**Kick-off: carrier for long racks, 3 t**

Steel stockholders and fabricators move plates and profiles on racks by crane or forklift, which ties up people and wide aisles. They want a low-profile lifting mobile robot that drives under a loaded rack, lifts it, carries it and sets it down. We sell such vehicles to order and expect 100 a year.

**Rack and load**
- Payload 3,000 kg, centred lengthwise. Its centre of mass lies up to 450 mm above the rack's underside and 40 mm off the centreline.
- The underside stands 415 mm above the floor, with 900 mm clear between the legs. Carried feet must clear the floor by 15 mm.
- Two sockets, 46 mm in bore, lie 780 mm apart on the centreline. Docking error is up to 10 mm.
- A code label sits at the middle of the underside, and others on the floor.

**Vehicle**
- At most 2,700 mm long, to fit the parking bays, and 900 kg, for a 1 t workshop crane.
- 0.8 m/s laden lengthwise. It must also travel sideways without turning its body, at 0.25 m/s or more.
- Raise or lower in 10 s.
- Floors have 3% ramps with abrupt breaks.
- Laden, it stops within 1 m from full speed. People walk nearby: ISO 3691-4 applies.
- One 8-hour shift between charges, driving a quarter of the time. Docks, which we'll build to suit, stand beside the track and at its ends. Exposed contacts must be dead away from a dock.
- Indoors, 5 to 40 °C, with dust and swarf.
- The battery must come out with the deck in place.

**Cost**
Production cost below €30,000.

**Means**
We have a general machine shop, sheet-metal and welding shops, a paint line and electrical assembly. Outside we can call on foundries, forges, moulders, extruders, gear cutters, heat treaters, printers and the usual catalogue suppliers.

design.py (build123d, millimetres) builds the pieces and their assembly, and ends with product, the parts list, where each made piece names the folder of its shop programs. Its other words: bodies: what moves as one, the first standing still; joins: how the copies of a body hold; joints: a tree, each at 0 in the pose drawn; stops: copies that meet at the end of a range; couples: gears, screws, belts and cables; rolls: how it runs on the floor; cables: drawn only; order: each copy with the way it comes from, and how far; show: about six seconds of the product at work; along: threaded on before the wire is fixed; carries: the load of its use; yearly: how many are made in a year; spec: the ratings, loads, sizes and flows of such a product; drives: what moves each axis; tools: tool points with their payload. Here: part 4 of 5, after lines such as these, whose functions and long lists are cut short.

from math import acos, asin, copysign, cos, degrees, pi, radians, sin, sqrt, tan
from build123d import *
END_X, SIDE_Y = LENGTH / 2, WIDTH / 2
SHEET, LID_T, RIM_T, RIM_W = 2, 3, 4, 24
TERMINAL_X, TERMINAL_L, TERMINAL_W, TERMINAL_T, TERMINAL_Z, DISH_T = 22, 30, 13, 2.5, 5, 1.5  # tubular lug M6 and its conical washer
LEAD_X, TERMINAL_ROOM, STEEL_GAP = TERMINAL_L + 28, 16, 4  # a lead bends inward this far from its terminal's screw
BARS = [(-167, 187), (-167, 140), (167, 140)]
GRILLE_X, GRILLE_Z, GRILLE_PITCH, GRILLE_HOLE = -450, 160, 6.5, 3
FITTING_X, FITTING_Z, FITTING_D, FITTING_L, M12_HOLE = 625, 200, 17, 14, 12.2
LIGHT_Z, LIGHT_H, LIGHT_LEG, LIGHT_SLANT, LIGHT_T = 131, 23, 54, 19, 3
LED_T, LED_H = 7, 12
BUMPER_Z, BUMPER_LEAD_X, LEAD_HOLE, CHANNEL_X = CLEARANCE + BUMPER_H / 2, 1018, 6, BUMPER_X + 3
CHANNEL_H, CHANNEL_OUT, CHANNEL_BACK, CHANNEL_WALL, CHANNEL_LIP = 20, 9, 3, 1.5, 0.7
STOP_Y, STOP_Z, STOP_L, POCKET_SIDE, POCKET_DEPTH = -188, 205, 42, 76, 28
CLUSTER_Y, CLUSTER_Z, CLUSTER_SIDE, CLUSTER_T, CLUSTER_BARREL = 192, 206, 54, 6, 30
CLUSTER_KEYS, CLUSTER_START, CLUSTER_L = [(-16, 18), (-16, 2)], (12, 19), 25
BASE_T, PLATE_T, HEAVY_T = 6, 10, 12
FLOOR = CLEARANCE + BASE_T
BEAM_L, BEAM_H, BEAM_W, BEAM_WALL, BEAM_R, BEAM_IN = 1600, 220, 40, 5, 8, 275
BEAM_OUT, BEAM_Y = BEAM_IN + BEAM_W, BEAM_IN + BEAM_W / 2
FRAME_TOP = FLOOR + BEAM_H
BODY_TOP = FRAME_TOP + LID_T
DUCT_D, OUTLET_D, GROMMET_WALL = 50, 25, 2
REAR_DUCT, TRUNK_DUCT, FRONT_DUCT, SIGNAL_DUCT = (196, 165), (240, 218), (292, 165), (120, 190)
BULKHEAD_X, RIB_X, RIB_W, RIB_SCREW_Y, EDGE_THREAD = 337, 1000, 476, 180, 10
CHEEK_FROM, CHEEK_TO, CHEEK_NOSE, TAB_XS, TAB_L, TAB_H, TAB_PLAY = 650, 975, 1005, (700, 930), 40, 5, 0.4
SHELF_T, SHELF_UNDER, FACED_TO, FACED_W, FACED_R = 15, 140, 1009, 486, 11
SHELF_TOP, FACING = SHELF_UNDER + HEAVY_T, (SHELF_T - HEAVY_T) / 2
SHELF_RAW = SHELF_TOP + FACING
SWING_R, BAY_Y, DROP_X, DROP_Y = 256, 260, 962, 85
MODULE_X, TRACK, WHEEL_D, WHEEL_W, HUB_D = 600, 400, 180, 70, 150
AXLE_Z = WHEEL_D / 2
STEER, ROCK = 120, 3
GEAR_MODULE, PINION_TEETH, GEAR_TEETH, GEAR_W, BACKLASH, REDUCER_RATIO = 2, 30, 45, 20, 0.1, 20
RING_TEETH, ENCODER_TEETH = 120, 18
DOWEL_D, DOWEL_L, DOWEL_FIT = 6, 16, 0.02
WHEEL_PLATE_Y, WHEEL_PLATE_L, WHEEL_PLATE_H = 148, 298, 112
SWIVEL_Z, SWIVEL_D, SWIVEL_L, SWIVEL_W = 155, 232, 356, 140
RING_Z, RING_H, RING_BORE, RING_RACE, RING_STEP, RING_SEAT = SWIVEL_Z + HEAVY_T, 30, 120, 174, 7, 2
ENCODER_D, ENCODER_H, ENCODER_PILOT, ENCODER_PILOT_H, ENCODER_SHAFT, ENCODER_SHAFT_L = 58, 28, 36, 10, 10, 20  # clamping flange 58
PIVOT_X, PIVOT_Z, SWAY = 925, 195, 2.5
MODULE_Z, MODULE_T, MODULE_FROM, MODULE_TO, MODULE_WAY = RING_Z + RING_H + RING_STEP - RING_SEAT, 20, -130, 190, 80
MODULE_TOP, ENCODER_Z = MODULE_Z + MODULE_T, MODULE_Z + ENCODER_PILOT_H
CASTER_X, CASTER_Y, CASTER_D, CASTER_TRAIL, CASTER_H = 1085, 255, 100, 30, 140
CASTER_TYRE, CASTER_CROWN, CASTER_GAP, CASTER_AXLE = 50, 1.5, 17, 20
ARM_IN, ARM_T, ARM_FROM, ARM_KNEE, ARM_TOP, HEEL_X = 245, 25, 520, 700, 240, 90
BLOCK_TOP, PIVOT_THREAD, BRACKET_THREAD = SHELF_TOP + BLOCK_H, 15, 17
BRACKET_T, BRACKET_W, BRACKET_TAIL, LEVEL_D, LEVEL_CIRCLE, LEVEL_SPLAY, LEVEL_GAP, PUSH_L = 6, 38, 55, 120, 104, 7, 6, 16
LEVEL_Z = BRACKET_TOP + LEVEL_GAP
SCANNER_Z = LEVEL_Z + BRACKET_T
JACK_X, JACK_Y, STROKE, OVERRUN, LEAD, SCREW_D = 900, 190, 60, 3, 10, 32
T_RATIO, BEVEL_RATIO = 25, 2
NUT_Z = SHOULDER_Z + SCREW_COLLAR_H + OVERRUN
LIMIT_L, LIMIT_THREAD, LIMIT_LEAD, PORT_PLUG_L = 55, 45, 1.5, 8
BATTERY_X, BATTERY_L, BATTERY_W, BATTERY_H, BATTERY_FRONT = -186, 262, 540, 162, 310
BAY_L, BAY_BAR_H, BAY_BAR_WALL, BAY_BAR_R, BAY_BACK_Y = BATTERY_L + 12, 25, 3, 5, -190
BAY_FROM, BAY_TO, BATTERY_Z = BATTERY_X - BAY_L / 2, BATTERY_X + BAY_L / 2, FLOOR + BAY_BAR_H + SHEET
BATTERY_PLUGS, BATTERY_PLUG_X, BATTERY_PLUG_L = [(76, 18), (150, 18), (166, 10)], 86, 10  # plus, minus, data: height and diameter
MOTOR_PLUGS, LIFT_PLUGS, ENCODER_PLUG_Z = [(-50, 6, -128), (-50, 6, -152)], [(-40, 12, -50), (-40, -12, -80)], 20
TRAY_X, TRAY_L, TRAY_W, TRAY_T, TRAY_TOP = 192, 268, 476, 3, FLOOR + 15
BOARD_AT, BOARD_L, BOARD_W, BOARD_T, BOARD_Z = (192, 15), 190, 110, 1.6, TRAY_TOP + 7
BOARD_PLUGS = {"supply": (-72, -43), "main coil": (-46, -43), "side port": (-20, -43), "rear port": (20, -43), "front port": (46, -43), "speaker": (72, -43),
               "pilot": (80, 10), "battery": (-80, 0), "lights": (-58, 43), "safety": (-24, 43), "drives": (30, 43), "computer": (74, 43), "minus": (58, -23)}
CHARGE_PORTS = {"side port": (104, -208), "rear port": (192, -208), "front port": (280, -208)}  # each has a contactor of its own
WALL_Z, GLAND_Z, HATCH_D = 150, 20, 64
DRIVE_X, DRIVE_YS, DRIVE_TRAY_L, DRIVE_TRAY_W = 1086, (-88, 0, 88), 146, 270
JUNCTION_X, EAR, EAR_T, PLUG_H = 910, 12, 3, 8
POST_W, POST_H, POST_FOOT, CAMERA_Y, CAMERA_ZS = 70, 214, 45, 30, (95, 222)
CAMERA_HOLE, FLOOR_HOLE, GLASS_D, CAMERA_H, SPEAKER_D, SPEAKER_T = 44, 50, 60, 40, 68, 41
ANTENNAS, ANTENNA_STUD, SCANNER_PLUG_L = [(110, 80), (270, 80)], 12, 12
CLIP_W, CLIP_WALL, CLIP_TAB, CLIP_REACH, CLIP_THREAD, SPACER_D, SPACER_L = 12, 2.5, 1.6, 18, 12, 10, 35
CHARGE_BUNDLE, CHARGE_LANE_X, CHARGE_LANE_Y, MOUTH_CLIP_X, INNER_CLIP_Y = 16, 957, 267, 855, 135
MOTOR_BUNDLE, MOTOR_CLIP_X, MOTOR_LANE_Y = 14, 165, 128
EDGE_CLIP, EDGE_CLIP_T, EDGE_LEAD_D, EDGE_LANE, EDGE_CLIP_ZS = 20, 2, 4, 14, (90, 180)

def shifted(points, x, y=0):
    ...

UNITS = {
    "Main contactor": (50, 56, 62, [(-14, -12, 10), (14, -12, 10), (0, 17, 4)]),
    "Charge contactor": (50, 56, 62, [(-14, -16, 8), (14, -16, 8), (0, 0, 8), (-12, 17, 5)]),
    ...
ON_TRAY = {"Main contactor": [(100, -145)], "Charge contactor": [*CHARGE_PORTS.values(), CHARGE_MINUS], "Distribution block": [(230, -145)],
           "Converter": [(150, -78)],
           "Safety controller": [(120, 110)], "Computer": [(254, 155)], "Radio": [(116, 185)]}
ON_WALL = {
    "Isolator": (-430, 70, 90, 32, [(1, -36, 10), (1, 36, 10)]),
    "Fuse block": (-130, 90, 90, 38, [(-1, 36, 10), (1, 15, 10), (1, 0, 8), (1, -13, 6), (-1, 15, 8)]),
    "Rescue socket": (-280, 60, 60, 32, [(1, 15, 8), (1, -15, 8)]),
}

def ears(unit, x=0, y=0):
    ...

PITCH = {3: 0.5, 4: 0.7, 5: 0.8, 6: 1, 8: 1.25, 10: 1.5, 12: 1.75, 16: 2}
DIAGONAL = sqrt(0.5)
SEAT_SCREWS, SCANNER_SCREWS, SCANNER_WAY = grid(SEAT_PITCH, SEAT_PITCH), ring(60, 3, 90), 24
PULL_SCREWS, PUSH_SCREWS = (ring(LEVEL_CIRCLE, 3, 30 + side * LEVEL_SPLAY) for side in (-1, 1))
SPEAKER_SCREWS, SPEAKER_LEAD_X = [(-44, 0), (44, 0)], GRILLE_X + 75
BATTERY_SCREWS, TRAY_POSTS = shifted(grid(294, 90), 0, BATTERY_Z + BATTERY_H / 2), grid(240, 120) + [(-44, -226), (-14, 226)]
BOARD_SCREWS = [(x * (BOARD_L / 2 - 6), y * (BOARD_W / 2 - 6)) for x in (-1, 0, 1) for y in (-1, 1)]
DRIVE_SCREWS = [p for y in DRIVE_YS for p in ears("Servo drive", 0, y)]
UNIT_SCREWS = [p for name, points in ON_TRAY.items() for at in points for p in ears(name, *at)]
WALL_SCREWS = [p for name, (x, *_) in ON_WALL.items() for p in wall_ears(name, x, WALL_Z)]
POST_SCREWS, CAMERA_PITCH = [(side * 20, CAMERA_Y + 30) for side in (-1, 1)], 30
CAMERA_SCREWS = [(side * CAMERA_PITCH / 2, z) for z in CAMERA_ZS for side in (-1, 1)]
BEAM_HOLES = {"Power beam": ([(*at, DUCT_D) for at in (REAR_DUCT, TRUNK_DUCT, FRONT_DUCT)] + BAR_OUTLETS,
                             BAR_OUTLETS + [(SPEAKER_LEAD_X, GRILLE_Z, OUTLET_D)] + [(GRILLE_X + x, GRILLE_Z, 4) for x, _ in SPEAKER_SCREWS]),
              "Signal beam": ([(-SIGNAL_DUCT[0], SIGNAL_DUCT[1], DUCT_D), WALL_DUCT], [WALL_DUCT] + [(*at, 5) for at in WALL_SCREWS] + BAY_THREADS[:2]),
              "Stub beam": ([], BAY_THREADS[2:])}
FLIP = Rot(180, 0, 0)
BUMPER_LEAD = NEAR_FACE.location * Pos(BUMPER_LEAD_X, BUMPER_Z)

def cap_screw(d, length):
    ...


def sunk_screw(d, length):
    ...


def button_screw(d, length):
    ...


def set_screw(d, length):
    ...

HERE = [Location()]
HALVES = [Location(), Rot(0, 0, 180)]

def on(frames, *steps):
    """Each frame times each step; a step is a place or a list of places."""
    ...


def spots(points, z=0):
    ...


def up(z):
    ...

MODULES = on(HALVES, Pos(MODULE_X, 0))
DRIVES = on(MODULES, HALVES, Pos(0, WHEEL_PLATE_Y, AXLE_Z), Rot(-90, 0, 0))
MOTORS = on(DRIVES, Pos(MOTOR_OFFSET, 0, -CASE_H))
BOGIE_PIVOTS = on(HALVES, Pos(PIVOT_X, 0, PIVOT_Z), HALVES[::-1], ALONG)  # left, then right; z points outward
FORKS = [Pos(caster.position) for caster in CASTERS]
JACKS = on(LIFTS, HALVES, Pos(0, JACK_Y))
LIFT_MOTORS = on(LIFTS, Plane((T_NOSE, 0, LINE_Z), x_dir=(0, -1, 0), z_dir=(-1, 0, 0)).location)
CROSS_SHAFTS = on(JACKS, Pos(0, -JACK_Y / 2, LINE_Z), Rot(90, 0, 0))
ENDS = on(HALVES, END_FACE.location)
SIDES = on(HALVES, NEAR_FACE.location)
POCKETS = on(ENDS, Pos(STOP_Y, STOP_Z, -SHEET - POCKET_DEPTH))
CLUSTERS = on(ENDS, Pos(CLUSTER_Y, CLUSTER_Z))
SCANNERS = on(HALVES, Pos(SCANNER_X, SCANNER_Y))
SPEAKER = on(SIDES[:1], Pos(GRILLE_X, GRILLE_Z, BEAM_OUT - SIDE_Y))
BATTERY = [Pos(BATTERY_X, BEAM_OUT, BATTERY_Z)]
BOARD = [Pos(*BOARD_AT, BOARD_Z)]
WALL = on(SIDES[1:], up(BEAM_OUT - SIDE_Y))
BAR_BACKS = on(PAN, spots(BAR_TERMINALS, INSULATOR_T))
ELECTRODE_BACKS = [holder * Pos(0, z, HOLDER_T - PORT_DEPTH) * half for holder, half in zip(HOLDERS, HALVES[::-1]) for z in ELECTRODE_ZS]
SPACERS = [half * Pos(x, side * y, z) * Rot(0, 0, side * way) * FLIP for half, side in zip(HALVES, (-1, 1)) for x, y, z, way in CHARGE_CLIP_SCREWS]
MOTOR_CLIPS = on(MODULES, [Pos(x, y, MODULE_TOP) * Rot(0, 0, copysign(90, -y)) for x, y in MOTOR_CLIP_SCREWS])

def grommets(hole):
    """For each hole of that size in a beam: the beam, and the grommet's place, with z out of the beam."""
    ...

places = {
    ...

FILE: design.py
    "Pull screw": on(SCANNERS, spots(PULL_SCREWS, SCANNER_Z)),
    "Scanner": on(SCANNERS, up(SCANNER_Z)),
    "Scanner screw": on(SCANNERS, spots(SCANNER_SCREWS, LEVEL_Z), FLIP),
    "Camera glass": [up(BODY_TOP + SHEET), up(FLOOR)],
    "Antenna": spots(ANTENNAS, BODY_TOP + SHEET),
    "Antenna nut": on(spots(ANTENNAS, BODY_TOP), FLIP),
    "Battery tray": on(BATTERY, Pos(0, -BATTERY_W / 2)),
    "Battery": BATTERY,
    "Battery screw": on(WALL, spots(shifted(BATTERY_SCREWS, -BATTERY_X), EAR_T)),
    "Control tray": [Pos(TRAY_X, 0, TRAY_TOP - TRAY_T)],
    "Tray standoff": on(spots(shifted(TRAY_POSTS, TRAY_X), TRAY_TOP), FLIP),
    "Tray screw": spots(shifted(TRAY_POSTS, TRAY_X), TRAY_TOP),
    **{name: spots(points, TRAY_TOP) for name, points in ON_TRAY.items()},
    **{name: on(WALL, Pos(x, WALL_Z)) for name, (x, *_) in ON_WALL.items()},
    "Wall screw": on(WALL, spots(WALL_SCREWS, EAR_T)),
    "Unit screw": spots(UNIT_SCREWS, TRAY_TOP + EAR_T),
    "Unit nut": on(spots(UNIT_SCREWS, TRAY_TOP - TRAY_T), FLIP),
    "IO board": BOARD,
    "Board standoff": on(BOARD, spots(BOARD_SCREWS, TRAY_TOP - TRAY_T - BOARD_Z)),
    "Board screw": on(BOARD, spots(BOARD_SCREWS, BOARD_T)),
    "Drive tray": on(HALVES, Pos(DRIVE_X, 0, SHELF_RAW)),
    "Servo drive": on(HALVES, [Pos(DRIVE_X, y, SHELF_RAW + TRAY_T) for y in DRIVE_YS]),
    "Drive screw": on(HALVES, spots(shifted(DRIVE_SCREWS, DRIVE_X), SHELF_RAW + TRAY_T + EAR_T)),
    "Junction box": on(HALVES, Pos(JUNCTION_X, 0, SHELF_TOP)),
    "Junction screw": on(HALVES, spots(ears("Junction box", JUNCTION_X), SHELF_TOP + EAR_T)),
    "Camera post": [up(FLOOR)],
    "Post screw": spots(POST_SCREWS, FLOOR + LID_T),
    "Camera": [up(CAMERA_ZS[0]) * Rot(0, 180, 0), up(CAMERA_ZS[1])],
    "Camera screw": [Pos(x, CAMERA_Y + LID_T, z) * Rot(-90, 0, 0) for x, z in CAMERA_SCREWS],
    "Clip spacer": SPACERS,
    "Charge lead clip": on(SPACERS, up(SPACER_L)),
    "Spacer screw": on(SPACERS, up(SPACER_L + CLIP_TAB)),
    "Motor lead clip": MOTOR_CLIPS,
    "Clip screw": on(MOTOR_CLIPS, up(CLIP_TAB)),
    "Edge lead clip": on(SIDES, [Pos(BUMPER_LEAD_X, z, -SHEET) for z in EDGE_CLIP_ZS], FLIP),
}


# ---------------------------------------------------------------- names of copies, and steps of the order
def share(name, k=0, of=1):
    """The k-th of so many equal shares of a piece's copies."""
    count = len(places[name]) // of
    return [f"{name}-{k * count + i + 1}" for i in range(count)]


def shares(names, k=0, of=1):
    return [copy for name in names for copy in share(name, k, of)]


def one(name, k=0):
    return f"{name}-{k + 1}"


def point(place, at=(0, 0, 0)):
    return [round(v, 3) for v in (place * Pos(*at)).position]


def heading(place, way=(0, 0, 1)):
    return [round(b - a, 3) + 0.0 for a, b in zip(point(place), point(place, way))]


UP, DOWN = (0, 0, 1), (0, 0, -1)


def fit(name, k=0, of=1, way=UP, travel=60):
    """Steps that bring a share of a piece's copies in, each from a direction in its own coordinates."""
    steps = {}
    for copy in share(name, k, of):
        steps.setdefault(tuple(heading(places[name][int(copy.rpartition("-")[2]) - 1], way)), []).append(copy)
    return [{"put": copies, "from": list(direction), "travel": travel} for direction, copies in steps.items()]


def bring(copies, place=HERE[0], way=UP, travel=60):
    return [{"put": copies, "from": heading(place, way), "travel": travel}]


def built(name, first, *steps):
    return [{"group": name, "steps": [{"put": first}] + [step for some in steps for step in some]}]


def added(group, place=HERE[0], way=UP, travel=60):
    return group + bring(["@" + group[0]["group"]], place, way, travel)


def each(count, steps):
    return [step for k in range(count) for step in steps(k)]


def wheel_drive(k):
    motor = built(f"travel motor {k + 1}", shares(["Travel motor", "Travel rotor"], k, 4), fit("Pinion", k, 4), fit("Motor set screw", k, 4, travel=20))
    wheel = built(f"wheel {k + 1}", share("Hub", k, 4), fit("Tyre", k, 4, travel=80))
    return built(f"wheel drive {k + 1}", share("Wheel plate", k, 4), bring(shares(["Reducer spindle", "Reducer drum", "Reducer input"], k, 4), DRIVES[k]),
                 fit("Reducer screw", k, 4), fit("Gear", k, 4, DOWN), fit("Case dowel", k, 4, DOWN), fit("Gear case", k, 4, DOWN), fit("Case screw", k, 4),
                 added(motor, DRIVES[k], DOWN), fit("Motor screw", k, 4, travel=190), added(wheel, DRIVES[k], travel=80), fit("Hub screw", k, 4))


def drive_module(e):
    a, b = 2 * e, 2 * e + 1
    rocker = lambda k: built(f"rocker {k + 1}", share("Rocker plate", k, 4), fit("Rocker bush", k, 4))
    post = lambda k: fit("Stop post", 3 * e + k, 6) + fit("Stop post screw", 3 * e + k, 6)
    top = built(f"bogie {e + 1}", share("Module plate", e, 2), fit("Left arm", e, 2), fit("Right arm", e, 2), fit("Caster pad", e, 2, DOWN),
                *[bring(shares(["Pivot race", "Pivot ball"], k, 4), BOGIE_PIVOTS[k]) for k in (a, b)], fit("Module grommet", e, 2),
                bring(shares(["Encoder", "Encoder shaft"], e, 2)), fit("Encoder screw", e, 2), fit("Encoder pinion", e, 2, DOWN),
                fit("Pinion set screw", e, 2, travel=20), post(1), post(2))
    swivel = built(f"swivel {e + 1}", share("Swivel plate", e, 2), fit("Swivel grommet", e, 2), post(0),
                   bring(shares(["Slewing inner", "Slewing outer"], e, 2)),
                   fit("Outer ring screw", e, 2), fit("Lug", e, 2, (0, -1, 0)), fit("Lug screw", e, 2), added(top), fit("Inner ring screw", e, 2))
    return wheel_drive(a) + built(f"module {e + 1}", [f"@wheel drive {a + 1}"], added(rocker(a), DRIVES[a], DOWN, 240), added(rocker(b), DRIVES[a], DOWN, 240),
                                  fit("Rocker screw", a, 4), added(wheel_drive(b), DRIVES[b], travel=250), fit("Rocker screw", b, 4),
                                  added(swivel, travel=120), fit("Rocker pin", e, 2, DOWN), fit("Pin screw", e, 2), fit("Grease nipple", e, 2))


def charge_clip(k):
    """It comes in from below, between the base plate's edge and the bevel gearbox."""
    clip = [{"put": share("Charge lead clip", k, 4), "path": [[0, 0, -30], [-5 if k < 2 else 5, 20, 0], [0, 0, -70]]}]
    return fit("Clip spacer", k, 4, travel=120) + clip + fit("Spacer screw", k, 4, travel=120)


def caster_nuts(k):
    """They come in from the side, over the wheels."""
    return [{"put": share("Caster nut")[k::2], "path": [[0, 0, -13], [0, 40 * (2 * k - 1), 0]]}]


def end_frame(e):
    """Bolted together on the bench and let down between the cheeks; its blocks slide out to them before their screws are tightened."""
    return added(built(f"end frame {e + 1}", share("Shelf", e, 2), fit("End plate", e, 2), fit("End foot", e, 2, DOWN), fit("Pivot block", e, 2, (0, 1, 0)),
                       fit("Block screw", e, 2), fit("Shelf rib", e, 2), fit("Rib screw", e, 2)), travel=240) + fit("Cheek screw", e, 2)


def jack(k):
    """The thrust bearing is separable: a sleeve presses its shaft washer onto the screw, and its housing washer and ball cage are laid in the housing.
    The screw is then pressed into the ball bearing, whose inner ring stands on that sleeve. Both presses bear on the stop disc, and load no balls."""
    screw_unit = built(f"jack screw {k + 1}", shares(["Ball screw", "Ball nut"], k, 4), fit("Stop disc", k, 4), fit("Disc screw", k, 4),
                       fit("Column", k, 4, travel=150), fit("Nut screw", k, 4), fit("Thrust washer", k, 4, DOWN, 130))
    return added(built(f"jack {k + 1}", share("Jack housing", k, 4), fit("Guide bush", k, 4, travel=80), fit("Way plug", k, 4), fit("Housing nipple", k, 4),
                       fit("Thrust race", k, 4, travel=100), bring(shares(["Bearing outer", "Bearing inner"], k, 4), way=DOWN),
                       added(screw_unit, travel=210),
                       fit("Port plug", k // 2, 2) if k % 2 else fit("Limit switch", k // 2, 2) + fit("Switch nut", k // 2, 2)), travel=210)


def gearbox_line(e):
    side = lambda k: (bring(shares(["Coupling hub", "Coupling spider"], k, 4), JACKS[k], (0, 1, 0))
                      + fit("Shaft guard", k, 4, DOWN, 120) + bring(shares(["Bevel case", "Bevel input", "Bevel output"], k, 4), JACKS[k], (0, 1, 0)))
    return added(built(f"gearbox line {e + 1}", shares(["T case", "T input", "T output"], e, 2), side(2 * e), side(2 * e + 1)), way=DOWN, travel=130)


def lift_motor(e):
    """In through the end plate's window, the way that it comes out in service."""
    return bring(shares(["Lift motor", "Lift rotor"], e, 2), LIFT_MOTORS[e], DOWN, 200) + fit("Lift motor screw", e, 2, travel=180)


def terminals(lugs, screws):
    """Steps that screw terminals to the backs of bars or electrodes; screws lists the numbers of their washers and screws."""
    back = places["Terminal screw"][screws[0]]
    return [step for copies in (lugs, [one("Terminal washer", k) for k in screws], [one("Terminal screw", k) for k in screws]) for step in bring(copies, back)]


def charge_plate(e):
    return added(built(f"charge plate {e + 1}", share("Charge holder", e, 2), fit("Electrode", e, 2), fit("Electrode washer", e, 2, DOWN),
                       fit("Electrode screw", e, 2), terminals(share("Terminal", e + 1, 3), (2 * e, 2 * e + 1))), ENDS[e])


def dressed_shell(e):
    return added(built(f"shell {e + 1}", share("Shell", e, 2), fit("Bumper nut", e, 2, travel=20), fit("Shell foot", e, 2, DOWN, 20),
                       fit("Shell rim", e, 2, UP, 20), fit("Stop pocket", e, 2, DOWN),
                       fit("Stop button", e, 2, travel=80), fit("Stop nut", e, 2), bring(shares(["Cluster", "Cluster key", "Start button"], e, 2), ENDS[e]),
                       fit("Cluster screw", e, 2, travel=20), fit("Side sensor", e, 2), fit("Sensor nut", e, 2, travel=20),
                       fit("Diffuser", e, 2, (DIAGONAL, DIAGONAL, 0), 30), fit("LED strip", e, 2, (-DIAGONAL, -DIAGONAL, 0), 30),
                       fit("Edge lead clip", e, 2, travel=20),
                       fit("Bumper rail", e, 2, (1, 0, 0), 220), fit("Bumper screw", e, 2, travel=20), fit("Safety edge", e, 2, (1, 0, 0), 220)),
                 HALVES[e], (1, 0, 0), 660)


def scanner_mount(e):
    head = built(f"scanner {e + 1}", share("Levelling plate", e, 2), fit("Push screw", e, 2), fit("Scanner", e, 2), fit("Scanner screw", e, 2))
    return fit("Scanner bracket", e, 2) + fit("Bracket screw", e, 2) + added(head) + fit("Pull screw", e, 2, travel=90)


def scanner_cap(e):
    cap = built(f"end cap {e + 1}", share("End cap", e, 2), fit("Seat nut", e, 2), fit("Scanner seat", e, 2), fit("Seat screw", e, 2))
    return added(cap, travel=80) + fit("Cap screw", e, 2)


def ledge(k):
    return added(built(f"ledge {k + 1}", share("Ledge", k, 2), fit("Panel nut", k, 2), fit("Cover nut", k, 2)))


# Frame, bogies, deck, shells and contact panel are coated once they are welded, and the cables are laid before the shells go on; neither is a step
ORDER = (
    [{"put": ["Base plate-1"]}] + bring(share("Cheek")) + each(3, lambda k: fit(list(BEAM_HOLES)[k], travel=230)) + fit("Bulkhead", way=(0, 1, 0), travel=230)
    + fit("Lifting lug") + bring(share("Bay bar")[:2], travel=230) + fit("Battery tray", travel=230) + bring(share("Bay bar")[2:]) + fit("Panel rail")
    + each(2, end_frame)
    + fit("Edge trim", way=(1, 0, 0), travel=12) + fit("Duct grommet") + fit("Outlet grommet") + fit("Shelf grommet", travel=120)
    + fit("Camera glass", 1, 2, travel=230)
    + each(2, lambda e: drive_module(e) + bring([f"@module {e + 1}"], travel=270))
    + fit("Pivot shim") + fit("Pivot pin", way=DOWN, travel=90) + fit("Pivot screw")
    + each(4, lambda k: bring(shares(["Caster plate", "Caster fork", "Caster wheels"], k, 4), way=DOWN, travel=130)) + fit("Caster screw", travel=100)
    + each(2, caster_nuts)
    + each(4, jack) + fit("Housing screw", travel=140) + each(2, gearbox_line) + fit("Gearbox screw", travel=130) + fit("End disc") + fit("End screw")
    + each(2, lift_motor) + each(2, charge_plate)
    + fit("Holder screw") + fit("Drive tray", travel=120) + fit("Servo drive", travel=120) + fit("Drive screw", travel=120)
    + fit("Junction box", travel=120) + fit("Junction screw", travel=120)
    + added(built("cameras", ["Camera post-1"], fit("Camera", way=(0, -1, 0)), fit("Camera screw")), travel=230) + fit("Post screw", travel=230)
    + added(built("controls", ["Control tray-1"], fit("Tray standoff", way=DOWN), fit("Board standoff", way=DOWN), fit("Unit nut"), fit("IO board"),
                  fit("Board screw"), *[fit(name) for name in ON_TRAY], fit("Unit screw", travel=100)), travel=230) + fit("Tray screw", travel=230)
    + fit("Speaker") + fit("Speaker screw")
    + [step for name in ON_WALL for step in fit(name)] + fit("Wall screw") + each(2, scanner_mount)
    + each(4, charge_clip) + fit("Motor lead clip") + fit("Clip screw")
    + each(2, dressed_shell) + fit("Shell screw") + each(2, ledge) + fit("Ledge screw")
    + added(built("contact panel", ["Contact panel-1"], fit("Contact pan", way=DOWN), fit("Insulator nut"), fit("Contact insulator"), fit("Insulator screw"),
                  fit("Contact bar"), fit("Bar washer", way=DOWN), fit("Bar screw"), terminals(share("Terminal", 0, 3) + share("Pilot terminal"), (4, 5, 6))),
            SIDES[0])
    + fit("Battery", way=(0, 1, 0), travel=BATTERY_W + 60) + fit("Battery screw") + fit("Plain panel", way=(0, -1, 0)) + fit("Panel screw")
    + each(2, scanner_cap) + fit("Wiper", travel=110) + fit("End cover", travel=110) + fit("Column nipple")
    + fit("Module cover") + added(built("middle cover", ["Middle cover-1"], fit("Camera glass", 0, 2), fit("Antenna"), fit("Antenna nut"))) + fit("Cover screw")
    + each(4, lambda k: added(built(f"jack head {k + 1}", share("Jack head", k, 4), fit("Head button", k, 4), fit("Guide shaft", k, 4, DOWN),
                                    fit("Guide screw", k, 4)), travel=250))
    + fit("Head screw")
    + added(built("deck", ["Deck plate-1"], fit("Window collar", way=DOWN), fit("Deck pad", way=DOWN), fit("Lifting boss", way=DOWN),
                  fit("Cross rib", way=(0, -1, 0)), fit("Long rib", way=(0, -1, 0)), fit("Deck skirt"), fit("Deck rim", way=DOWN),
                  fit("Cone carrier", way=DOWN, travel=90), fit("Carrier screw", travel=100), fit("Cone"), fit("Cone screw", travel=100)), travel=120)
    + fit("Locating bush") + fit("Deck washer") + fit("Deck screw") + fit("Mat"))


# ---------------------------------------------------------------- joins
def pairs(a, b, how):
    """Each copy of a."""
    return [[copy, one(b, k * len(places[b]) // len(places[a])), how] for k, copy in enumerate(share(a))]


BEAMS = ["Signal beam-1", "Power beam-1", "Power beam-1", "Stub beam-1"]  # beside each end's left and right side
ARMS = [one(name, e) for e in range(2) for name in ("Left arm", "Right arm")]
JOINS = (
    # MIG fillet welds; the shells and the contact pan are TIG welded and dressed
    [[copy, "Base plate-1", "weld"] for copy in shares([*BEAM_HOLES, "Bulkhead", "Cheek", "Panel rail"]) + share("Bay bar")[:2]]
    + [[copy, BEAMS[k], "weld"] for k in range(4) for copy in (one("Bulkhead", k // 2), one("Cheek", k))]
    + [[bar, beam_copy, "weld"] for bar in share("Bay bar")[1:] for beam_copy in ("Signal beam-1", "Stub beam-1")]
    + [["Battery tray-1", bar, "weld"] for bar in share("Bay bar")[:2]]
    + [join for a, b in (("Lifting lug", "Bulkhead"), ("End plate", "Shelf"),
                         ("End foot", "End plate"), ("Left arm", "Module plate"), ("Right arm", "Module plate"), ("Shell rim", "Shell"),
                         ("Shell foot", "Shell"), ("Stop pocket", "Shell"), ("Contact pan", "Contact panel")) for join in pairs(a, b, "weld")]
    + [[one(name, k), arm, how] for name, how in (("Caster pad", "weld"), ("Pivot race", "press")) for k, arm in enumerate(ARMS)]
    + [[copy, "Deck plate-1", "weld"] for copy in shares(["Deck rim", "Deck skirt", "Long rib", "Cross rib", "Window collar", "Deck pad", "Lifting boss"])]
    + [[one("Deck pad", k), rib, "weld"] for k, side in enumerate((0, 1, 1, 0)) for rib in share("Long rib", side, 2)]
    + [join for a, b in (("Rocker bush", "Rocker plate"), ("Case dowel", "Wheel plate"), ("Head button", "Jack head"),
                         ("Tyre", "Hub"), ("Guide bush", "Jack housing"), ("Bearing outer", "Jack housing"), ("Bearing inner", "Ball screw"),
                         ("Thrust washer", "Ball screw"), ("Tray standoff", "Control tray"), ("Board standoff", "Control tray"),
                         ("Unit nut", "Control tray"), ("Panel nut", "Ledge"), ("Cover nut", "Ledge"), ("Seat nut", "End cap"), ("Bumper nut", "Shell"),
                         ("Insulator nut", "Contact pan"))
       for join in pairs(a, b, "press")]
    + pairs("Deck pad", "Head button", "rests") + [[trim, "Bay bar-3", "clamp"] for trim in share("Edge trim")]
    + [join for a, b in (("Mat", "Deck plate"), ("Diffuser", "Shell"), ("LED strip", "Diffuser"), ("Wiper", "Jack housing")) for join in pairs(a, b, "glue")]
    + [[copy, wall, "glue"] for copy, wall in zip(share("Camera glass"), ("Middle cover-1", "Base plate-1"))]
    + pairs("Edge lead clip", "Shell", "glue")  # acrylic adhesive; it carries only the lead
    + pairs("Gear", "Reducer input", "glue")  # keyed, and held along the shaft by retaining compound
    + [[copy, one(wall), "snap"] for copy, (wall, _) in zip(shares(["Duct grommet", "Outlet grommet"]), grommets(DUCT_D) + grommets(OUTLET_D))]
    + [join for a, b in (("Shelf grommet", "Shelf"), ("Module grommet", "Module plate"), ("Swivel grommet", "Swivel plate"), ("Safety edge", "Bumper rail"))
       for join in pairs(a, b, "snap")])

# ---------------------------------------------------------------- bodies and joints
BODIES = {"frame": ["Base plate-1"],
          "deck": shares(["Deck plate", "Deck rim", "Deck skirt", "Long rib", "Cross rib", "Window collar", "Deck pad", "Lifting boss", "Deck screw", "Mat",
                          "Cone carrier", "Carrier screw", "Cone", "Cone screw", "Ball nut", "Nut screw", "Column", "Jack head", "Head button", "Head screw",
                          "Guide shaft", "Guide screw", "Column nipple", "Deck washer", "Locating bush"])}
JOINTS = [{"name": "lift", "type": "slide", "on": "frame", "moves": "deck", "at": [JACK_X, JACK_Y, NUT_Z], "axis": UP, "range": [-OVERRUN, STROKE + OVERRUN]}]
# The limit switches, on one jack at each end, end the working stroke; the hard stops, on all four, lie beyond them.
STOPS = [{"joint": "lift", "at": -OVERRUN, "between": ["Ball nut-1", "Ball screw-1"]},
         {"joint": "lift", "at": STROKE + OVERRUN, "between": ["Ball nut-1", "Stop disc-1"]}]
COUPLES, MOTOR_DRIVES = [], []
ACROSS_WAY, CASTER_TWINS = (0, 1, 0), ("caster wheel", "caster twin")


def link(name, parent, copies, at, axis, **more):
    BODIES[name] = copies
    JOINTS.append({"name": name, "type": "hinge", "on": parent, "moves": name, "at": at, "axis": axis, **more})


def couple(follows, drive, ratio, between, bought=False):
    COUPLES.append({"follows": follows, "drive": drive, "ratio": ratio, "between": between, **({"unit": True} if bought else {})})

for e, end in enumerate(("front", "rear")):
    # The suspension is the bogie's sway. The floor holds it and the rocker at 0; they leave it over dips, bumps and ramps.
    # Steering has no motor: its two wheels turn and hold it through the floor. It is listed as a free hinge
    suspension, steering, rocker = f"{end} suspension", f"{end} steering", f"{end} rocker"
    turning_post, *fixed_posts = ([one("Stop post", k), one("Stop post screw", k)] for k in range(3 * e, 3 * e + 3))
    link(suspension, "frame", shares(["Module plate", "Left arm", "Right arm", "Pivot race", "Caster pad", "Caster plate", "Caster screw", "Caster nut",
                                      "Module grommet", "Slewing inner", "Inner ring screw", "Encoder", "Encoder screw", "Motor lead clip",
                                      "Clip screw"], e, 2) + sum(fixed_posts, []),
         point(places["Pivot ball"][2 * e]), heading(HALVES[e], ACROSS_WAY), range=[-SWAY, SWAY])
    link(steering, suspension, shares(["Slewing outer", "Outer ring screw", "Swivel plate", "Swivel grommet", "Lug", "Lug screw", "Rocker pin",
                                       "Pin screw", "Grease nipple"], e, 2) + turning_post,
         point(MODULES[e], (0, 0, RING_Z + RING_H / 2)), UP, range=[-STEER, STEER])
    link(rocker, steering, shares(["Rocker plate", "Rocker bush", "Wheel plate", "Rocker screw", "Reducer spindle", "Reducer screw", "Gear case", "Case screw",
                                   "Case dowel", "Travel motor", "Motor screw"], e, 2), point(MODULES[e], (0, 0, AXLE_Z)), (1, 0, 0), range=[-ROCK, ROCK])
    link(f"{end} encoder", suspension, shares(["Encoder shaft", "Encoder pinion", "Pinion set screw"], e, 2), point(places["Encoder"][e]), UP)
    couple(f"{end} encoder", steering, -RING_TEETH / ENCODER_TEETH, [one("Encoder pinion", e), one("Slewing outer", e)])
    STOPS += [{"joint": suspension, "at": side * SWAY, "between": [one("Left arm", e), one("Shelf", e)]} for side in (-1, 1)]
    STOPS += [{"joint": steering, "at": side * STEER, "between": [turning_post[0], post[0]]} for side, post in zip((-1, 1), fixed_posts)]
    STOPS += [{"joint": rocker, "at": side * ROCK, "between": [one("Rocker plate", 2 * e), one("Swivel plate", e)]} for side in (-1, 1)]
    lift_rotor = f"{end} lift rotor"
    link(lift_rotor, "frame", shares(["Lift rotor", "T input"], e, 2), point(LIFT_MOTORS[e]), heading(LIFT_MOTORS[e]))
    # 1.27 N m x 25 x 2 on a lead of 10, at an efficiency of 0.78. The load turns back with 0.5 N m at most, a third of what the brake holds.
    # The two ends have no shaft between them: their encoders keep them in step. They are listed on one slide
    MOTOR_DRIVES.append({"joint": "lift", "by": [one("Lift motor", e), one("Lift rotor", e)], "rated": 31000, "peak": 62000, "speed": 10, "brake": True})
    for k in (2 * e, 2 * e + 1):
        side = f"{end} {'left' if k in (0, 3) else 'right'}"
        link(f"{side} wheel", rocker, shares(["Tyre", "Hub", "Hub screw", "Reducer drum"], k, 4), point(DRIVES[k], (0, 0, TRACK / 2 - WHEEL_PLATE_Y)),
             ACROSS_WAY)
        link(f"{side} gear", rocker, shares(["Reducer input", "Gear"], k, 4), point(DRIVES[k], (0, 0, 2 * HEAVY_T)), ACROSS_WAY)
        link(f"{side} rotor", rocker, shares(["Travel rotor", "Pinion", "Motor set screw"], k, 4), point(MOTORS[k]), ACROSS_WAY)
        couple(f"{side} gear", f"{side} wheel", -REDUCER_RATIO, [one("Reducer input", k), one("Reducer drum", k)], True)
        couple(f"{side} rotor", f"{side} gear", -GEAR_TEETH / PINION_TEETH, [one("Pinion", k), one("Gear", k)])
        # 2.39 N m x 30 at an efficiency of 0.92; 3000 rpm give 0.94 m/s. Loaded on a slope of 3%, a wheel asks 25 N m of its brake's 60.
        # The motors make every stop: 0.7 m/s2 ask 60 N m of a laden wheel, which grips to 150, and 13 N m of an empty one, which grips to 41.
        # Only when power fails do the brakes stop it: 3.8 t in 0.63 m, with 420 J each of the 800 J that they are rated for.
        MOTOR_DRIVES.append({"joint": f"{side} wheel", "by": [one("Travel motor", k), one("Travel rotor", k)], "rated": 66, "peak": 190, "speed": 600,
                             "brake": True})
        link(f"{side} caster", suspension, share("Caster fork", k, 4), point(FORKS[k], (0, 0, CASTER_H - 20)), UP)
        for twin, name in enumerate(CASTER_TWINS, 2 * k):
            link(f"{side} {name}", f"{side} caster", [one("Caster wheels", twin)], point(places["Caster wheels"][twin], (0, 0, CASTER_TYRE / 2)), ACROSS_WAY)
        link(f"{side} screw", "frame", shares(["Ball screw", "Thrust washer", "Bearing inner", "Bevel output", "Stop disc", "Disc screw", "End disc",
                                               "End screw"], k, 4), point(JACKS[k], (0, 0, SHELF_TOP)), UP)
        link(f"{side} cross shaft", "frame", shares(["T output", "Coupling hub", "Coupling spider", "Bevel input"], k, 4), point(CROSS_SHAFTS[k]),
             heading(CROSS_SHAFTS[k]))
        couple(f"{side} screw", "lift", -360 / LEAD, [one("Ball screw", k), one("Ball nut", k)], True)
        couple(f"{side} cross shaft", f"{side} screw", -BEVEL_RATIO, [one("Bevel input", k), one("Bevel output", k)], True)
    couple(lift_rotor, f"{end} {('left', 'right')[e]} cross shaft", T_RATIO, [one("T input", e), one("T output", 2 * e)], True)

CORNERS = ["front left", "front right", "rear right", "rear left"]
# For sideways travel, each module's wheels run against each other until it stands across, and the casters swing as it moves off.
CRAB = {"front steering": 90, "rear steering": 90, **{f"{corner} caster": 90 for corner in CORNERS}}


# ---------------------------------------------------------------- cables
BEND = 3.5  # a cable's bend radius over its diameter
RED, DARK, ORANGE, GREEN, GREY = (f"{colour} rubber" for colour in ("red", "black", "orange", "green", "grey"))
TRUNK_LANE, BEAM_EXIT, BEHIND_RIB, TRUNK_Z, MOTOR_LEAD_Z, OVER_ARM, LOOP_Z = 301, BEAM_L / 2 - 10, RIB_X + 46, 240, 226, 230, MODULE_TOP + 7
TRUNK_TURN, UNDER_BRACKET, BATTERY_LANE, LINTEL_Z = RIB_X + 15, BLOCK_TOP - 6, -43, FRAME_TOP - BAY_BAR_H / 2


def cable(d, finish, *way, place=HERE[0]):
    """From plug to plug by way of rounded corners. A point's fourth entry names the body that carries it."""
    points = [Vector(point(place, p[:3])) for p in way]
    legs = [(b - a).normalized() for a, b in zip(points, points[1:])]
    through = [(way[0], points[0], legs[0])]
    for p, corner, before, after in zip(way[1:], points[1:], legs, legs[1:]):
        half = radians(before.get_angle(after)) / 2
        radius = max(BEND * d, 4 / tan(half))
        through += [(p, corner - before * radius * tan(half), before),
                    (p, corner + (after - before).normalized() * radius * (1 / cos(half) - 1), (before + after).normalized()),
                    (p, corner + after * radius * tan(half), after)]
    through.append((way[-1], points[-1], legs[-1]))
    spaced = [entry for entry, following in zip(through, through[1:]) if (entry[1] - following[1]).length > 2] + through[-1:]
    return {"d": d, "finish": finish, "through": [[(*p, "frame")[3], [round(v, 2) for v in at], [round(v, 4) for v in toward]] for p, at, toward in spaced]}


def socket(name, k, copy=0):
    _, _, height, sockets = UNITS[name]
    return point(places[name][copy], (*sockets[k][:2], height + PLUG_H))


def board(name):
    return point(BOARD[0], (*BOARD_PLUGS[name], BOARD_T))


def rise(plug, z):
    return [plug, (*plug[:2], z)]


def drop(plug, z):
    return rise(plug, z)[::-1]


def arch(d, finish, a, b, z, place=HERE[0]):
    return cable(d, finish, *rise(a, z), *drop(b, z), place=place)


def battery_plug(k):
    return point(BATTERY[0], (BATTERY_PLUG_X + BATTERY_PLUG_L, GLAND_Z, BATTERY_PLUGS[k][0] - BATTERY_Z))


def battery_lead(d, finish, k, y, z, plug):
    """Through the wall's duct, between battery and cameras to y, and across at z."""
    return cable(d, finish, *from_wall(battery_plug(k), -8, BATTERY_LANE, z), (BATTERY_LANE, y, z), *drop(plug, z))


def gland(name, k):
    _, length, _, _, glands = ON_WALL[name]
    return point(places[name][0], (glands[k][0] * (length / 2 + PLUG_H), glands[k][1], GLAND_Z))


def from_wall(start, x, lane, z):
    """From the far beam's outer wall through its duct at x, and into a lane beside the cameras."""
    return [start, (x, *start[1:]), (x, 230, start[2]), (lane, 110, z)]


def to_terminal(place, depth):
    """Into a terminal, from that far behind it."""
    return [point(place, p) for p in ((LEAD_X, 0, -depth), (LEAD_X, 0, -TERMINAL_Z), (TERMINAL_L, 0, -TERMINAL_Z))]


def camera_lead(k, z, plug):
    return cable(5, GREEN, *rise(point(places["Camera"][k], (0, 0, -CAMERA_H / 2 - PLUG_H)), z), *drop(plug, z))


def trunks(e):
    """Power, charging and signals from the centre bay through the beams to one end."""
    way = 1 - 2 * e
    at_end = lambda points: [(way * x, y, z) for x, y, z in points]
    x, z = TRUNK_DUCT[0], TRUNK_DUCT[1] + 8 * way
    inlet = socket("Servo drive", e, 5 * e)
    power = [*rise(socket("Distribution block", 8 - e), z), (x, -235, z), (x, -TRUNK_LANE, z),
             *at_end([(BEAM_EXIT, -TRUNK_LANE, TRUNK_Z), (TRUNK_TURN, -TRUNK_LANE, TRUNK_Z), (TRUNK_TURN, -190, TRUNK_Z)]), *drop(inlet, TRUNK_Z)]
    x, z = SIGNAL_DUCT[0] + 8 * way, SIGNAL_DUCT[1]
    signals = [*rise(socket("Safety controller", 4 - e), z), (x, 230, z), (x, TRUNK_LANE, z), (x + 110 * way, BEAM_Y, LINTEL_Z),
               *at_end([(TRUNK_TURN, BEAM_Y, TRUNK_Z), (TRUNK_TURN, 0, TRUNK_Z)]), *drop(socket("Junction box", 12, e), TRUNK_Z)]

    def to_electrode(k, plug):
        """Low through the beam, and in two clips under the shelf, between gearbox and caster."""
        x, z = (FRONT_DUCT, REAR_DUCT)[e]
        z, low = z - 8 + 18 * k, SHELF_UNDER - SPACER_L - CLIP_WALL - CHARGE_BUNDLE * (3 - 2 * k) / 4
        mouth = [(BEAM_L / 2, -BEAM_Y, low - FACING), (MOUTH_CLIP_X - 20, -CHARGE_LANE_Y, low - FACING)]
        return [*rise(plug, z), *[(x, -245, z)] * k, (x, -BEAM_Y, z), (x + 200 * way, -BEAM_Y, low),
                *at_end([*mouth, (CHARGE_LANE_X, -CHARGE_LANE_Y, low), (CHARGE_LANE_X, -110, low)]), *to_terminal(ELECTRODE_BACKS[2 * e + k], 120)]

    return [cable(13, DARK, *power), cable(11, GREY, *signals), cable(8, RED, *to_electrode(0, socket("Charge contactor", 2, 2 - e))),
            cable(8, DARK, *to_electrode(1, socket("Distribution block", 6 - e)))]


def end_cables(e):
    """Motors, sensors, buttons and lights of one end; the points are those of the front."""
    end = ("front", "rear")[e]
    plate, rocker, drive, box = f"{end} suspension", f"{end} rocker", lambda copy, k: socket("Servo drive", k, copy), lambda k: socket("Junction box", k)
    lead = lambda d, finish, *way: cable(d, finish, *way, place=HALVES[e])
    outward = lambda d, k, z, x, y, *tail: lead(d, GREY, *rise(box(k), z), (x, box(k)[1], z), (x, y, z), *tail)
    over_arm = lambda d, k, z, x, at, *tail: outward(d, k, z, x, copysign(140, at[1]), (at[0], copysign(215, at[1]), at[2]), at, *tail)
    cables = [arch(d, finish, drive(copy, k + 1), drive(copy + 1, k), z, HALVES[e])
              for copy in (0, 1) for d, finish, k, z in ((8, DARK, 0, 224), (5, GREY, 2, 212))]
    for k, (d, finish) in enumerate(((8, ORANGE), (6, GREEN))):
        for copy, side in enumerate((-1, 1)):
            # A travel motor's cables lie loose in a loop on the module plate and hang through the slewing ring: 0.6 m from their clip, so that
            # full lock twists them 200 degrees a metre, of the 360 that they bear. The loop is drawn at rest
            outlet, plug, z = drive(copy, 4 + k), point(MOTORS[copy], MOTOR_PLUGS[k]), MODULE_TOP + CLIP_WALL + (d / 2 if k else MOTOR_BUNDLE - d / 2)
            x, y, lane, back = MODULE_X + (plug[0] - MODULE_X) / 3, plug[1] / 3, side * (135 - 15 * k), MODULE_X + MODULE_FROM + 15 * (1 + k)
            clipped = [(MODULE_X + along, side * MOTOR_LANE_Y, z) for along in (MODULE_TO + 5, MOTOR_CLIP_X - CLIP_W)]
            loop = [*clipped, (back, lane, LOOP_Z), (back, y, LOOP_Z), (x, y, LOOP_Z)]
            cables.append(lead(d, finish, *rise(outlet, MOTOR_LEAD_Z), (JACK_X - 35, outlet[1], z), *[(*p, plate) for p in loop],
                               (x, y, SWIVEL_Z - 12, rocker), (*plug[:2], plug[2] + 20, rocker), (*plug, rocker)))
        plug, x, y = point(LIFT_MOTORS[0], LIFT_PLUGS[k]), DROP_X + 3 - 10 * k, DROP_Y - 8
        cables.append(lead(d, finish, *rise(drive(2, 4 + k), MOTOR_LEAD_Z + 4 * k), (x, y, MOTOR_LEAD_Z + 4 * k), (x, y, plug[2]), (plug[0] - 25, *plug[1:]),
                           plug))
    for side, light, sensor in ((-1, 8, 0), (1, 11, 7)):
        strip = (END_X - LIGHT_T - LED_T / 2, side * (ARM_IN - 9), LIGHT_Z + (LIGHT_H + LED_H) / 2)
        tail = (FITTING_X, side * (SIDE_Y - FITTING_L), FITTING_Z)
        cables += [outward(4, light, 207, RIB_X + 19, strip[1], *drop(strip, 207)),
                   over_arm(4, sensor, 218, RIB_X + 34, (BEHIND_RIB, tail[1], UNDER_BRACKET), (BEAM_EXIT, tail[1], UNDER_BRACKET),
                            (CHEEK_FROM + 30, tail[1] - side * 16, FITTING_Z), (FITTING_X, tail[1] - side * 16, FITTING_Z), tail)]
    low, high = (point(place, (0, 0, LIMIT_L)) for place in places["Limit switch"][:2])
    encoder = point(places["Encoder"][0], (ENCODER_D / 2 + PLUG_H, 0, ENCODER_PLUG_Z))
    stop, cluster, scanner = point(POCKETS[0], (0, 0, -STOP_L)), point(CLUSTERS[0], (0, 0, -CLUSTER_L)), point(places["Scanner"][0], (0, 0, -SCANNER_PLUG_L))
    edge, in_shell = (point(BUMPER_LEAD, (0, 0, z)) for z in (CHANNEL_BACK + 1, -SHEET - EDGE_LANE))
    return cables + [
        outward(5, 5, 213, BEHIND_RIB, STOP_Y, (stop[0] - 25, *stop[1:]), stop),
        outward(5, 10, 208.5, BEHIND_RIB - 6, CLUSTER_Y, (cluster[0] - 25, *cluster[1:]), cluster),
        over_arm(5, 6, 214, BEHIND_RIB - 2, *drop(scanner, 214)),
        over_arm(EDGE_LEAD_D, 4, 212, edge[0], (edge[0], -BEAM_Y, OVER_ARM), (*in_shell[:2], EDGE_CLIP_ZS[1] + EDGE_CLIP), in_shell, edge),
        lead(4, GREY, *rise(box(3), 215), (JACK_X, low[1] - 18, 215), (JACK_X, low[1] - 18, low[2]), low),
        lead(4, GREY, *rise(box(2), 212), (JACK_X - 38, 50, 212), (JACK_X - 38, 50, high[2]), (high[0], high[1] - 18, high[2]), high),
        lead(5, GREY, *rise(box(9), 208), (RIB_X + 10, -30, 208), (DRIVE_X - 8, -44, 208), (DRIVE_X - 3, -DRIVE_YS[2], 220), *drop(drive(0, 2), 220)),
        lead(5, GREY, *rise(box(1), 212), (JACK_X - 50, 0, 212), (encoder[0] + 25, *encoder[1:], plate), (*encoder, plate))]


SPEAKER_PLUG = point(SPEAKER[0], (SPEAKER_D / 2, 0, SPEAKER_T / 2))
RESCUE_MINUS, OUTSIDE_WALL = gland("Rescue socket", 1), BEAM_OUT + GLAND_Z
# 51.2 V, 58 V at most, floating, so that the frame needs no earth: battery (100 A, 250 A peak), isolator, main fuse 125 A, main contactor and distribution
#   block, on 25 mm2. A trunk of 2 x 10 mm2, fused at 63 A, feeds each end's three drives in a chain (45 A, 120 A peak). Each drive (25 A, 70 A peak) feeds one
#   motor (travel 18 A, 52 A peak; lift 10 A, 20 A peak) and its 24 V 0.5 A brake through the orange cable, and reads its encoder through the green one.
#   Each link of the chain is two single cores of 10 mm2, drawn as one
# Charging, 60 A on 16 mm2, behind the charge fuse 80 A: the side bars and each end's electrodes have a contactor of their own in the plus side, and share a
#   fourth in the minus side. The IO board measures between a port's sense tap and the fourth's, and closes these two contactors only when that shows a
#   charger (at the side, the pilot bar too). Closed, they put the battery's own voltage on the taps; so it opens them before the wheels turn, and
#   whenever the battery has reported no charging current for 1 s.
#   Taps and pilot input join the contacts to the battery through 100k at least. The fourth's tap is pulled up to
#   3.3 V: a plus tap that stays live, or a minus tap that stays at 0 V, shows a welded contact.
# Rescue: with the battery flat or isolated, 48 V at the rescue socket (fuse 63 A) run lift and wheels. For towing, a pendant on a cluster's service socket
#   lifts that end's wheel brakes with 24 V of its own.
# 24 V: the converter (15 A, of which 9.5 are drawn at most) has its own fuse ahead of the main contactor, and runs once a cluster's power key has woken the
#   battery. The IO board parts it into four branches, each behind a self-resetting fuse of 4 A and 30 V, which holds 2.7 A at 60 C:
#   computer, cameras and radio, 2 A;
#   safety, 1.5 A: controller 0.2, main contactor's coil 0.5, scanners 0.35, steering encoders, limit switches, side sensors and clusters 0.4;
#   front drives and rear drives, 2 A each: three brakes 1.5, three drives' logic 0.45.
#   The last three pass the safety controller's terminals and reach the junction boxes on cores of their own in the grey trunks.
# 3.3 V: a converter on the IO board (1 A), for its CAN transceiver and its microcontroller.
# The IO board's low-side drivers switch the five contactor coils (0.5 A each), the lights (0.35 A) and the speaker (0.2 A).
#   Their self-resetting fuses: coils 1.1 A each, lights 0.75 A, speaker and logic 0.5 A.
# CAN joins it to battery, computer, drives and encoders.
# Stop circuit, category 1 of IEC 60204-1 (SS1): stop buttons and scanners reach the safety controller on two channels, the safety edges on a monitored loop.
#   It first opens the drives' quick-stop inputs. All four wheels ramp down together under speed control, which holds the steering: 0.7 m/s2 lengthwise
#   (1.35 s and 0.63 m from full speed), 0.3 m/s2 sideways (from 0.3 m/s). That returns 40 A at most to the battery, whose charge ends at 95%.
#   At standstill, after 1.5 s at the latest, or at once if the ramp isn't kept, its timed outputs open STO and the brakes fall in. A stop button or an edge
#   then also takes the 24 V off the main contactor's coil. The deck moves only while the scanners' field is clear.
CABLES = [
    cable(10, RED, battery_plug(0), (300, *battery_plug(0)[1:]), (355, *gland("Isolator", 0)[1:]), gland("Isolator", 0)),
    battery_lead(10, DARK, 1, -100, 183, socket("Distribution block", 2)), battery_lead(5, GREY, 2, -60, 196, board("battery")),
    cable(10, RED, gland("Isolator", 1), gland("Fuse block", 0)), cable(8, RED, gland("Rescue socket", 0), gland("Fuse block", 4)),
    cable(10, RED, *from_wall(gland("Fuse block", 1), 2, 48, 165), (48, -60, 165), *drop(socket("Main contactor", 0), 165)),
    cable(8, RED, *from_wall(gland("Fuse block", 2), 8, 48, 152), (48, -160, 152), *drop(socket("Charge contactor", 0), 152)),
    cable(6, RED, *from_wall(gland("Fuse block", 3), 5, 54, 123), (54, -20, 123), *drop(socket("Converter", 2), 123)),
    cable(8, DARK, RESCUE_MINUS, (215, *RESCUE_MINUS[1:]), (190, OUTSIDE_WALL, 88), (60, OUTSIDE_WALL, 88), (-6, OUTSIDE_WALL, 137), (-6, 230, 137),
          (42, 110, 130), (42, -105, 130), *drop(socket("Distribution block", 0), 130)),
    arch(10, RED, socket("Main contactor", 1), socket("Distribution block", 1), 158),
    *[arch(8, RED, socket("Charge contactor", 1, k), socket("Charge contactor", 0, k + 1), 150) for k in range(2)],
    arch(8, DARK, socket("Distribution block", 10), socket("Charge contactor", 1, 3), 162),
    arch(8, DARK, socket("Distribution block", 9), socket("Charge contactor", 2, 3), 152),  # back to the block's charging minus bar
    arch(5, GREY, socket("Charge contactor", 3, 3), board("minus"), 149),
    arch(6, DARK, socket("Distribution block", 3), socket("Converter", 0), 124), arch(5, DARK, socket("Converter", 1), board("supply"), 140),
    arch(4, GREY, socket("Main contactor", 2), board("main coil"), 148),
    *[arch(5, GREY, socket("Charge contactor", 3, k), board(port), z) for k, (port, z) in enumerate(zip(CHARGE_PORTS, (149, 141, 149)))],
    cable(8, RED, *rise(socket("Charge contactor", 2), BARS[0][1]), *to_terminal(BAR_BACKS[0], 98)),
    cable(8, DARK, *rise(socket("Distribution block", 4), BARS[1][1]), (30, -185, BARS[1][1]), (0, -244, BARS[1][1]), *to_terminal(BAR_BACKS[1], 98)),
    cable(4, GREY, *rise(board("pilot"), BARS[2][1]), (318, -100, BARS[2][1]), (318, -250, BARS[2][1]), *to_terminal(BAR_BACKS[2], 92)),
    cable(4, GREY, *rise(board("speaker"), 185), (REAR_DUCT[0] + 12, -190, 185), (REAR_DUCT[0] + 12, -255, REAR_DUCT[1]),
          (REAR_DUCT[0] + 12, -BEAM_OUT + 9, REAR_DUCT[1]), (SPEAKER_LEAD_X + 80, -BEAM_OUT + 9, GRILLE_Z), (SPEAKER_LEAD_X, -BEAM_Y + 5, GRILLE_Z),
          (SPEAKER_LEAD_X, *SPEAKER_PLUG[1:]), SPEAKER_PLUG),
    arch(5, GREY, board("lights"), socket("Safety controller", 1), 165), arch(5, GREY, board("safety"), socket("Safety controller", 2), 165),
    arch(5, GREY, board("drives"), socket("Safety controller", 5), 165),
    arch(5, GREY, board("computer"), socket("Computer", 1), 135), arch(5, GREEN, socket("Safety controller", 0), socket("Computer", 0), 182),
    arch(5, GREEN, socket("Radio", 0), socket("Computer", 4), 135), camera_lead(1, 175, socket("Computer", 2)), camera_lead(0, 141, socket("Computer", 3)),
    *[arch(3, DARK, socket("Radio", 1 + k), point(place, (0, 0, -ANTENNA_STUD)), 225) for k, place in enumerate(places["Antenna"])],
    *each(2, trunks), *each(2, end_cables)]


# ---------------------------------------------------------------- the list of pieces
def made(name, material, finish):
    return {name: {"folder": name.lower().replace(" ", "_"), "material": material, "finish": finish}}


def bought(what, finish, grams, threads=()):
    return {"bought": what, "finish": finish, "grams": grams, **({"threads": list(threads)} if threads else {})}


def threads(size, points, z0, z1, male=False, pitch=None, place=HERE[0]):
    return [{"male": male, "d": size, "pitch": pitch or PITCH[size], "from": point(place, (x, y, z0)), "to": point(place, (x, y, z1))} for x, y in points]


S355, DC01, ALUMINIUM = "structural steel S355", "steel DC01", "aluminium 6061-T6"
FRAME_GREY, DECK_GREY, PANEL_GREY, WHITE, COVER_GREY = "#34363a paint", "#4a4a4c paint", "#555557 paint", "#f6f7f9 paint", "#b4b6ba paint"
ZINC, BLACK, MIDDLE = "zinc steel", "black plastic", [(0, 0)]
MADE = {name: entry for material, finish, names in (
    (S355, FRAME_GREY, ["Base plate", "Power beam", "Signal beam", "Stub beam", "Bay bar", "Bulkhead", "Lifting lug", "Cheek", "Shelf", "Shelf rib",
                        "End plate", "End foot", "Panel rail", "Module plate", "Left arm", "Right arm", "Caster pad"]),
    (S355, DECK_GREY, ["Deck plate", "Deck rim", "Deck skirt", "Long rib", "Cross rib", "Window collar", "Deck pad", "Lifting boss"]),
    (S355, ZINC, ["Swivel plate", "Lug", "Rocker plate", "Wheel plate", "Hub", "Jack head", "Stop disc", "End disc", "Cone carrier", "Pivot block",
                  "Scanner bracket", "Levelling plate"]),
    ("steel C45", ZINC, ["Stop post", "Locating bush"]),
    ("alloy steel 42CrMo4", "blackened steel", ["Pivot pin", "Rocker pin", "Head button"]),
    ("case-hardening steel 16MnCr5", "blackened steel", ["Pinion", "Gear"]),
    ("steel C45", "chrome", ["Column", "Cone"]),
    ("hardened shaft steel", "chrome", ["Guide shaft"]),
    ("phosphor bronze", "bronze", ["Rocker bush"]),
    ("brass C360", "brass", ["Encoder pinion", "Electrode"]),
    ("copper", "nickel", ["Contact bar"]),
    (ALUMINIUM, "aluminium", ["Gear case", "Jack housing", "Scanner seat"]),
    ("aluminium 6063-T6", "aluminium", ["Bumper rail", "Shaft guard"]),
    ("aluminium 5052-H32", "aluminium", ["Control tray", "Drive tray"]),
    (DC01, WHITE, ["Shell", "Shell rim", "Shell foot", "Stop pocket", "End cap"]),
    (DC01, PANEL_GREY, ["Contact panel", "Plain panel", "Contact pan", "Middle cover"]),
    (DC01, COVER_GREY, ["Ledge", "Module cover", "End cover"]),
    (DC01, FRAME_GREY, ["Battery tray"]),
    (DC01, ZINC, ["Camera post"]),
    ("phenolic laminate", "#505052 plastic", ["Contact insulator", "Charge holder"]),
    ("acrylic", "#00f0f5 plastic", ["Diffuser"]),
    ("rubber NBR", "#353537 plastic", ["Mat"]),
    ("felt", "grey felt", ["Wiper"]),
    ("FR4", "green", ["IO board"]),
) for piece in names for name, entry in made(piece, material, finish).items()}

# Screws are of class 10.9, and go in with medium threadlocker; the terminals' screws have conical washers instead.
STANDARD = {
    "Disc screw": "ISO10642 M12x30", "Housing screw": "ISO4762 M12x30", "Guide screw": "ISO10642 M12x30", "Stop post screw": "ISO10642 M12x35",
    "Cheek screw": "ISO4762 M12x30", "Block screw": "ISO4762 M12x35", "Rib screw": "ISO4762 M6x25", "Pivot screw": "ISO4762 M6x30",
    "Pull screw": "ISO4762 M5x20", "Push screw": f"ISO4026 M5x{PUSH_L}", "Way plug": "ISO4026 M5x5",
    "Spacer screw": "ISO4762 M5x45", "Clip screw": "ISO4762 M5x12",
    "Caster screw": "ISO4762 M10x45", "Caster nut": "ISO4032 M10", "Rocker screw": "ISO4762 M10x30",
    "Cone screw": "ISO4762 M10x20", "Lug screw": "ISO10642 M10x30",
    "Gearbox screw": "ISO4762 M8x90", **dict.fromkeys(["Hub screw", "Nut screw"], "ISO4762 M8x25"), "Inner ring screw": "ISO10642 M8x35",
    "Carrier screw": "ISO4762 M8x20", "End screw": "ISO4762 M8x16", **dict.fromkeys(["Battery screw", "Terminal screw"], "ISO4762 M6x12"),
    "Outer ring screw": "ISO10642 M8x30", **dict.fromkeys(["Reducer screw", "Head screw", "Bracket screw"], "ISO10642 M8x20"),
    "Case screw": "ISO4762 M6x50", **dict.fromkeys(["Motor screw", "Electrode screw"], "ISO4762 M6x16"), "Bar screw": "ISO4762 M6x20",
    **dict.fromkeys(["Bar washer", "Electrode washer"], "ISO7089 M6"),
    "Holder screw": "ISO4762 M5x20", **dict.fromkeys(["Lift motor screw", "Drive screw"], "ISO4762 M5x16"), "Seat screw": "ISO4762 M5x20",
    "Pin screw": "ISO4762 M5x12", "Junction screw": "ISO4762 M5x10", **dict.fromkeys(["Post screw", "Wall screw"], "ISO4762 M5x8"),
    "Tray screw": "ISO4762 M5x20", "Cover screw": "ISO7380 M5x8", "Insulator screw": "ISO4762 M4x16",
    **dict.fromkeys(["Unit screw", "Camera screw"], "ISO4762 M4x10"),
    "Speaker screw": "ISO4762 M4x8", "Encoder screw": "ISO10642 M4x16", "Shell screw": "ISO10642 M4x10",
    **dict.fromkeys(["Ledge screw", "Scanner screw"], "ISO10642 M4x12"), **dict.fromkeys(["Panel screw", "Cap screw"], "ISO7380 M4x8"),
    "Cluster screw": "ISO7380 M4x6", "Pinion set screw": "ISO4026 M4x6", "Motor set screw": "ISO4026 M5x6", "Bumper screw": "ISO10642 M3x8",
    "Board screw": "ISO7380 M3x6",
    **dict.fromkeys(["Sensor nut", "Antenna nut", "Switch nut"], "ISO4035 M12x1"), "Bumper nut": "CLINCH M3",
    **dict.fromkeys(["Panel nut", "Insulator nut", "Unit nut"], "CLINCH M4"), **dict.fromkeys(["Cover nut", "Seat nut"], "CLINCH M5"),
    "Case dowel": f"ISO2338 {DOWEL_D}x{DOWEL_L}",
    "Board standoff": "STANDOFF M3x10", **dict.fromkeys(["Bearing outer", "Bearing inner"], "BEARING 6005"),
}
SCREW_KINDS = {"ISO4762": cap_screw, "ISO10642": sunk_screw, "ISO7380": button_screw, "ISO4026": set_screw}

CASTER = "twin-wheel swivel caster 100 x 50, trail 30, crowned polyurethane, 1100 kg, sealed bearings, plate 135 x 110"
PIVOT = "spherical plain bearing GE 30, PTFE lined, sealed"
COUPLING = "jaw coupling size 19, 21 N m, spider 64 Shore D, keyed bores 16"
SLEWING = "four-point slewing ring 244 x 120 x 37, sealed, 120 outside teeth of module 2"
